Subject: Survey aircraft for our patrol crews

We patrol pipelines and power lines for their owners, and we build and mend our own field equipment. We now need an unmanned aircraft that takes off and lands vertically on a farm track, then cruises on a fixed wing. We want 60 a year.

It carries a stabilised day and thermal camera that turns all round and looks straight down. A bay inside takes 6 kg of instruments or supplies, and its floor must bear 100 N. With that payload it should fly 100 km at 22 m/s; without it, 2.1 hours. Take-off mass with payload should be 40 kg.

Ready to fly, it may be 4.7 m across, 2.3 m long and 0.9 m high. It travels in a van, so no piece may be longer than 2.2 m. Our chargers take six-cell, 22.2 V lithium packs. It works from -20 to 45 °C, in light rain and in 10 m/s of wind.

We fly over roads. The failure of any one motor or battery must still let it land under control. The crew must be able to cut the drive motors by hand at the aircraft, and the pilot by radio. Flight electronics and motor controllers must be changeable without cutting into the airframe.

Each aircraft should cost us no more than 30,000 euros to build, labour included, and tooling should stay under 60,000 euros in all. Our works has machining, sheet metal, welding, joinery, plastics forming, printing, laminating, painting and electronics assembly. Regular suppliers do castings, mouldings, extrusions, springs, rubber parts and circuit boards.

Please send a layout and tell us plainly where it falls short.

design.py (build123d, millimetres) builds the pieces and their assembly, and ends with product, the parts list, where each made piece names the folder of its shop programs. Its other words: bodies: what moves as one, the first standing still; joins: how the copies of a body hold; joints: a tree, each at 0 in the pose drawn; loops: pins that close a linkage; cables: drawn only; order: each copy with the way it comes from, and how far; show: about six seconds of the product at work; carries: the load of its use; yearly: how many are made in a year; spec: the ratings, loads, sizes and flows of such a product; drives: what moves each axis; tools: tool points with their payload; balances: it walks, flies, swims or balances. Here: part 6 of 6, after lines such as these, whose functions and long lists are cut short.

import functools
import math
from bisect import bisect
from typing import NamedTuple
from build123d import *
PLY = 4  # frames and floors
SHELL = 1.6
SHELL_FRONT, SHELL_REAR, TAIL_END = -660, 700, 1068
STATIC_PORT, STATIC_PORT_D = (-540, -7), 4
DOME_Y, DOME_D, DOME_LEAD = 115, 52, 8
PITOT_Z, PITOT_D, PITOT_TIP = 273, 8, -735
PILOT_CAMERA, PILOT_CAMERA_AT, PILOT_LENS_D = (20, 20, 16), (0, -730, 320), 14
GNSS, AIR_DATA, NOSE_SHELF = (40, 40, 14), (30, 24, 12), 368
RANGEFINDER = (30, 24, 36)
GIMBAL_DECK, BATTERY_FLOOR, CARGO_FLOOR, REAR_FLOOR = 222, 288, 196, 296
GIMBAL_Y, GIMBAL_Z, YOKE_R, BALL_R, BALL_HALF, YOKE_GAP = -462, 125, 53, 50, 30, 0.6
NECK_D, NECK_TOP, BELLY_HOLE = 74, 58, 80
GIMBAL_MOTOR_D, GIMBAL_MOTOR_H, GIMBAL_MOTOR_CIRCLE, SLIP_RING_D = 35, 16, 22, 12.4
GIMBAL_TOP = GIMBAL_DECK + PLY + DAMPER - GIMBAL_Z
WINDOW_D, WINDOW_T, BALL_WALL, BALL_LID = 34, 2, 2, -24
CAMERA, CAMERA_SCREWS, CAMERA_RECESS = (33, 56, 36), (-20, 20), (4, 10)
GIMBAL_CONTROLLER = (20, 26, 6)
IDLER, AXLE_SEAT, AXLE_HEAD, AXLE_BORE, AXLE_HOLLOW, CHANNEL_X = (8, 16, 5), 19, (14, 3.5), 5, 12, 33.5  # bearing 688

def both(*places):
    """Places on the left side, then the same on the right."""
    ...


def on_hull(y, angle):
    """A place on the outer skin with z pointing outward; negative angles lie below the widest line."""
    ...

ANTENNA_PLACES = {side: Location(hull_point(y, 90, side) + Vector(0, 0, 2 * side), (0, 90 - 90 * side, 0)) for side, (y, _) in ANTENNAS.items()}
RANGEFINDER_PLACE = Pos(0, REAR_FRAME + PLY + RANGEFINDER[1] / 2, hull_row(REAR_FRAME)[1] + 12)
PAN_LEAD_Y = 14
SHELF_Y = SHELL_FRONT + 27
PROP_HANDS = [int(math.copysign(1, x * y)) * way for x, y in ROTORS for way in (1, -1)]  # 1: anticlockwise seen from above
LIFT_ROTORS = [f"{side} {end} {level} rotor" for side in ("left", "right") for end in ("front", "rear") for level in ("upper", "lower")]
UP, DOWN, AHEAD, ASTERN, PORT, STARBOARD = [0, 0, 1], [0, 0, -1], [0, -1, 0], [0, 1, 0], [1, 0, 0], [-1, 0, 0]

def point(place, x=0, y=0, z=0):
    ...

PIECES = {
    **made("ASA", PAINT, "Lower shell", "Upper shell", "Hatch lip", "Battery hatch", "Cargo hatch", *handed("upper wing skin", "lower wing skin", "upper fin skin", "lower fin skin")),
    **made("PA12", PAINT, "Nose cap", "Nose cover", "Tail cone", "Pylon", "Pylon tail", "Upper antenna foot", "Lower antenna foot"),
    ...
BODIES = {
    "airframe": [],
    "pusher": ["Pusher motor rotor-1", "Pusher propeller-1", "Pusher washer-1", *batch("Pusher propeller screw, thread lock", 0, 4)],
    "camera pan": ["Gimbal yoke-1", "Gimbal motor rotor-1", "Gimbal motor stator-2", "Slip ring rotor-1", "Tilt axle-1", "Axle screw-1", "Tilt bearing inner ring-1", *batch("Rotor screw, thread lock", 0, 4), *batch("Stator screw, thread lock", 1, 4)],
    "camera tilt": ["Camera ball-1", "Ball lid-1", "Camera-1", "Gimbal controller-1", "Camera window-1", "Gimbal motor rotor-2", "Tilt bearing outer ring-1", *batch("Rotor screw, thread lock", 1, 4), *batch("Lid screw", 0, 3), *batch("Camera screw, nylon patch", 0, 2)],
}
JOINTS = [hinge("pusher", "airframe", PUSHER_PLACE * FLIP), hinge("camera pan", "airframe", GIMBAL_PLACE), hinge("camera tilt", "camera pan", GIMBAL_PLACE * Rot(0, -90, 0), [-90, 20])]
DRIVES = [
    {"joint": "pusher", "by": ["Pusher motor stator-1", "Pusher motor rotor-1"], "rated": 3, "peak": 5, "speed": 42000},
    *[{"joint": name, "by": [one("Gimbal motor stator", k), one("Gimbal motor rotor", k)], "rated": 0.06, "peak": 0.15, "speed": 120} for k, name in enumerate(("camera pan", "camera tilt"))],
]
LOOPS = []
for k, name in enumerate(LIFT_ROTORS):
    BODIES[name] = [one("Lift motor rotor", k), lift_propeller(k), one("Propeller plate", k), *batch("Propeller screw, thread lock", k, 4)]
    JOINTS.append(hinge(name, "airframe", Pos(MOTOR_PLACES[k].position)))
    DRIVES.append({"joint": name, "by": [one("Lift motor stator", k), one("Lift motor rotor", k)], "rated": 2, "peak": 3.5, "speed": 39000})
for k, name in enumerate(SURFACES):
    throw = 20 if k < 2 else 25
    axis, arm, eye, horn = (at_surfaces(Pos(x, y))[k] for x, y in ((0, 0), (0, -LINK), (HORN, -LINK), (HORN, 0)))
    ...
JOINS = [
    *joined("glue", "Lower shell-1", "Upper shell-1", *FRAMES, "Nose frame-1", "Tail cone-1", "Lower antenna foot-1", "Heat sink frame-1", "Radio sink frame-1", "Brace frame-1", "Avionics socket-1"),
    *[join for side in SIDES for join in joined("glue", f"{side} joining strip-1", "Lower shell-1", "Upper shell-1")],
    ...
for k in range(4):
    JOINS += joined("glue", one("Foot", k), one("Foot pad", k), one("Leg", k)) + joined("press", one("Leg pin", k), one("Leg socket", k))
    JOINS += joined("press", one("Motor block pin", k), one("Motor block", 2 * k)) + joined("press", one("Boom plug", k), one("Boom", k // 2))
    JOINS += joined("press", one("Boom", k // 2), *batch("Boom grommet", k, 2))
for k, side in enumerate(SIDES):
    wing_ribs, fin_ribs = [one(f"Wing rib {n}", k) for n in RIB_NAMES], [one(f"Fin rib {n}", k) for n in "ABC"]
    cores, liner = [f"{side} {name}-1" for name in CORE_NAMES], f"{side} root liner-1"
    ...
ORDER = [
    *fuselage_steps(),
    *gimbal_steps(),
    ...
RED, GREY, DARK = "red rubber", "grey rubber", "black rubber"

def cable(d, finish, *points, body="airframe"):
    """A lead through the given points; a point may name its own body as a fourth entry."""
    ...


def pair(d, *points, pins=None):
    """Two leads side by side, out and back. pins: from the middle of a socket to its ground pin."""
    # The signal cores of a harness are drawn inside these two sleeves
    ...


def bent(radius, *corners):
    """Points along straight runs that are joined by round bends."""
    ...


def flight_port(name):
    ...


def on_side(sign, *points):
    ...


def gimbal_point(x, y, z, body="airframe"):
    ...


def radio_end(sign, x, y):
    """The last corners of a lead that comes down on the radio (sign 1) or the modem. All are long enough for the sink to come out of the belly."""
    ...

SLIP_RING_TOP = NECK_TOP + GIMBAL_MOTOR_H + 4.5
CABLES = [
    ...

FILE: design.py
    *[
        cable(3.5, GREY, *bent(11, flight_port(name)[0], *on_side(sign, (52, 354, 350), (84, 364, 350), (84, 370, 286), (44, 374, 286), (44, 420, 256)), *radio_end(sign, 8, 0)))
        for name, sign in (("radio", 1), ("modem", -1))
    ],
    cable(3, DARK, *radio_end(1, -6, -26)[::-1], (20, 384, 262), (56, 380, 278), (82, 382, 286), (92, 376, 310), (84, 340, 376), (20, 312, 430), point(ANTENNA_PLACES[1], z=-35), point(ANTENNA_PLACES[1], z=-20)),
    cable(3, DARK, *radio_end(-1, -6, 24)[::-1], (-18, 430, 262), (-16, 470, 270), (-20, 514, 252), (-20, 560, 256), (-10, 604, 268), point(ANTENNA_PLACES[-1], z=-32), point(ANTENNA_PLACES[-1], z=-20)),
    *pair(1.8, *flight_port("rangefinder"), (74, 392, 340), (86, 398, 318), (82, 398, 291), (56, 392, 284), (20, 356, 268), (4, 322, 232), point(RANGEFINDER_PLACE, z=RANGEFINDER[2]), pins=(0, 1.9)),
    *pair(1.8, *flight_port("dome"), (10, 290, 400), (70, 240, 420), (80, 170, 450), (10, 215, 455), (-60, 180, 460), (-6, 130, 480), point(on_hull(DOME_Y, 90), z=-8), pins=(1.9, 0)),  # its loop lets the hatch rise before it is unplugged

    cable(
        2.5,
        DARK,
        *radio_end(-1, 8, -26)[::-1],
        *[(-34, 378, 258), (-58, 380, 278), (-82, 382, 286), (-92, 376, 310), (-84, 340, 376), (-30, 290, 410)],
        *[(55, 240, 432), (64, 172, 462), (10, 205, 466), (-50, 182, 470), (-4, 133, 483)],  # a loop like that of the dome's other lead
        point(on_hull(DOME_Y, 90), 2, 1.5, -8),
    ),
    *pair(2, *flight_port("gimbal"), (-50, 295, 346), (-132, 130, 300), (-110, -180, 260), (-20, -308, 252), (-4, -420, 256), gimbal_point(0, 6, GIMBAL_TOP), gimbal_point(0, 0, SLIP_RING_TOP), pins=(3, 0)),
    *pair(1.5, gimbal_point(0, 4, SLIP_RING_TOP), gimbal_point(0, 6, SLIP_RING_TOP + 9), gimbal_point(0, PAN_LEAD_Y, SLIP_RING_TOP + 6), gimbal_point(0, PAN_LEAD_Y, NECK_TOP + GIMBAL_MOTOR_H)),
    *pair(1.2, *[gimbal_point(x, 0, z, "camera pan") for x, z in ((2, NECK_TOP - 3), (9, 52.6), (21, 51), (CHANNEL_X, 34), (CHANNEL_X, 22), (BALL_HALF + YOKE_GAP, 14))]),
    *[
        cable(
            d,
            finish,
            *[gimbal_point(-x, y, z, "camera pan") for x, z in ((2, NECK_TOP - 3), (9, 52.6), (21, 51), (CHANNEL_X, 36), (CHANNEL_X, 26), (CHANNEL_X + 0.5, 5), (CHANNEL_X - 4.5, -0.5))],
            gimbal_point(BALL_LID + CAMERA_RECESS[0], y, -0.5, "camera tilt"),
        )
        for d, finish, y in ((1.2, RED, -1.3), (1.4, GREY, 0), (1.2, DARK, 1.3))  # the camera's supply, and its Ethernet pairs
    ],
    *[
        cable(
            1,
            finish,
            *[gimbal_point(-x, y, z, "camera pan") for x, z in ((2, NECK_TOP - 3), (9, 51.6), (21.2, 50), (CHANNEL_X - 0.9, 36), (CHANNEL_X - 1.2, 26), (CHANNEL_X - 0.7, 5), (CHANNEL_X - 4.5, 0.9))],
            *[gimbal_point(BALL_LID + dx, y, z, "camera tilt") for dx, z in ((-1, 1.2), (2.4, 5), (2, CAMERA[2] / 2 - 1), (3.6, CAMERA[2] / 2 + 2.4), ((CAMERA[0] - GIMBAL_CONTROLLER[0]) / 2, CAMERA[2] / 2 + 3))],
        )
        for finish, y in ((RED, -0.55), (DARK, 0.55))  # the gimbal controller's supply; one core of its CAN pair is drawn inside each
    ],
    *pair(
        2.2,
        *flight_port("nose"),
        *[(-40, 295, 352), (-134, 130, 310), (-144, -180, 304), (-132, -308, 311), (-114, -526, 340), (-80, -590, 344), (-38, SHELF_Y + 6, NOSE_SHELF + 7), (-GNSS[0] / 2, SHELF_Y, NOSE_SHELF + 7)],
        pins=(4, 0),
    ),
    *pair(1.5, (0, SHELF_Y + GNSS[1] / 2, NOSE_SHELF + 7), (0, SHELF_Y + 34, NOSE_SHELF), (0, SHELF_Y + 28, NOSE_SHELF - 9), (0, SHELF_Y + AIR_DATA[1] / 2, NOSE_SHELF - 9)),
    *pair(1.5, (GNSS[0] / 2, SHELF_Y, NOSE_SHELF + 7), (32, SHELF_Y, NOSE_SHELF - 4), (20, SHELL_FRONT + 2, 338), (0, -695, PILOT_CAMERA_AT[2]), (0, PILOT_CAMERA_AT[1] + PILOT_CAMERA[2], PILOT_CAMERA_AT[2])),
    cable(4, "clear", (0, SHELL_FRONT, PITOT_Z), (0, SHELL_FRONT + 10, PITOT_Z + 1), (0, SHELF_Y, 310), (0, SHELF_Y, NOSE_SHELF - 3 - AIR_DATA[2])),  # pitot hose
    *[
        cable(4, "clear", point(place, z=-SHELL), point(place, z=-20), (sign * 60, -600, 340), (sign * 30, SHELF_Y + 4, NOSE_SHELF - 12), (sign * AIR_DATA[0] / 2, SHELF_Y, NOSE_SHELF - 9))  # static hoses
        for sign, place in zip((1, -1), both(on_hull(*STATIC_PORT)))
    ],
]


def controls(roll, pitch):
    return {"left aileron servo": roll, "right aileron servo": roll, "left ruddervator servo": pitch, "right ruddervator servo": -pitch}


def spun(turns):
    return {name: 360 * turns * hand for name, hand in zip(LIFT_ROTORS, PROP_HANDS)}


SHOW = [
    {"move": controls(20, 25) | {"camera pan": -45, "camera tilt": 15}, "seconds": 0.6},
    {"move": controls(-20, -25) | {"camera pan": 45}, "seconds": 0.8},
    {"move": spun(3) | controls(0, 0) | {"camera pan": 0, "camera tilt": -45}, "seconds": 1.6, "steady": True},
    {"move": spun(5) | controls(0, 12) | {"pusher": 1080, "camera tilt": -90}, "seconds": 1.4, "steady": True},
    {"move": controls(15, 0) | {"pusher": 2160, "camera pan": 180, "camera tilt": -40}, "seconds": 1, "steady": True},
    {"move": controls(0, 0) | {"pusher": 3240, "camera pan": 360, "camera tilt": 0}, "seconds": 1, "steady": True},
]

product = {
    "name": "VTOL fixed-wing survey drone",
    "yearly": 60,
    "balances": True,  # it flies
    "pieces": PIECES,
    "bodies": BODIES,
    "joins": JOINS,
    "joints": JOINTS,
    "loops": LOOPS,
    "drives": DRIVES,
    "tools": [{"on": "Cargo floor-1", "at": [0, -30, CARGO_FLOOR + PLY], "payload_kg": 6}],
    "carries": [{"on": ["Cargo floor-1"], "newtons": 100}],
    "cables": CABLES,
    "order": ORDER,
    "show": SHOW,
    "spec": {
        "size": [4200, 2000, 800],
        "grams": 34000,  # 40 kg at take-off, less the payload
        "volts": 44.4,
        "watts": 1200,  # in cruise with 6 kg of cargo: 1.3 h of it and 3 min of hover take 1900 of the packs' 2664 Wh
        "run_hours": 2.1,  # without cargo, when cruise takes 965 W: with 3 min of hover 2260 Wh, 85% of the packs
        "loads": [{"on": "Lift motor base-1", "newtons": 115, "way": UP}, {"on": "Pusher motor base-1", "newtons": 130, "way": AHEAD}],  # full thrust
    },
}
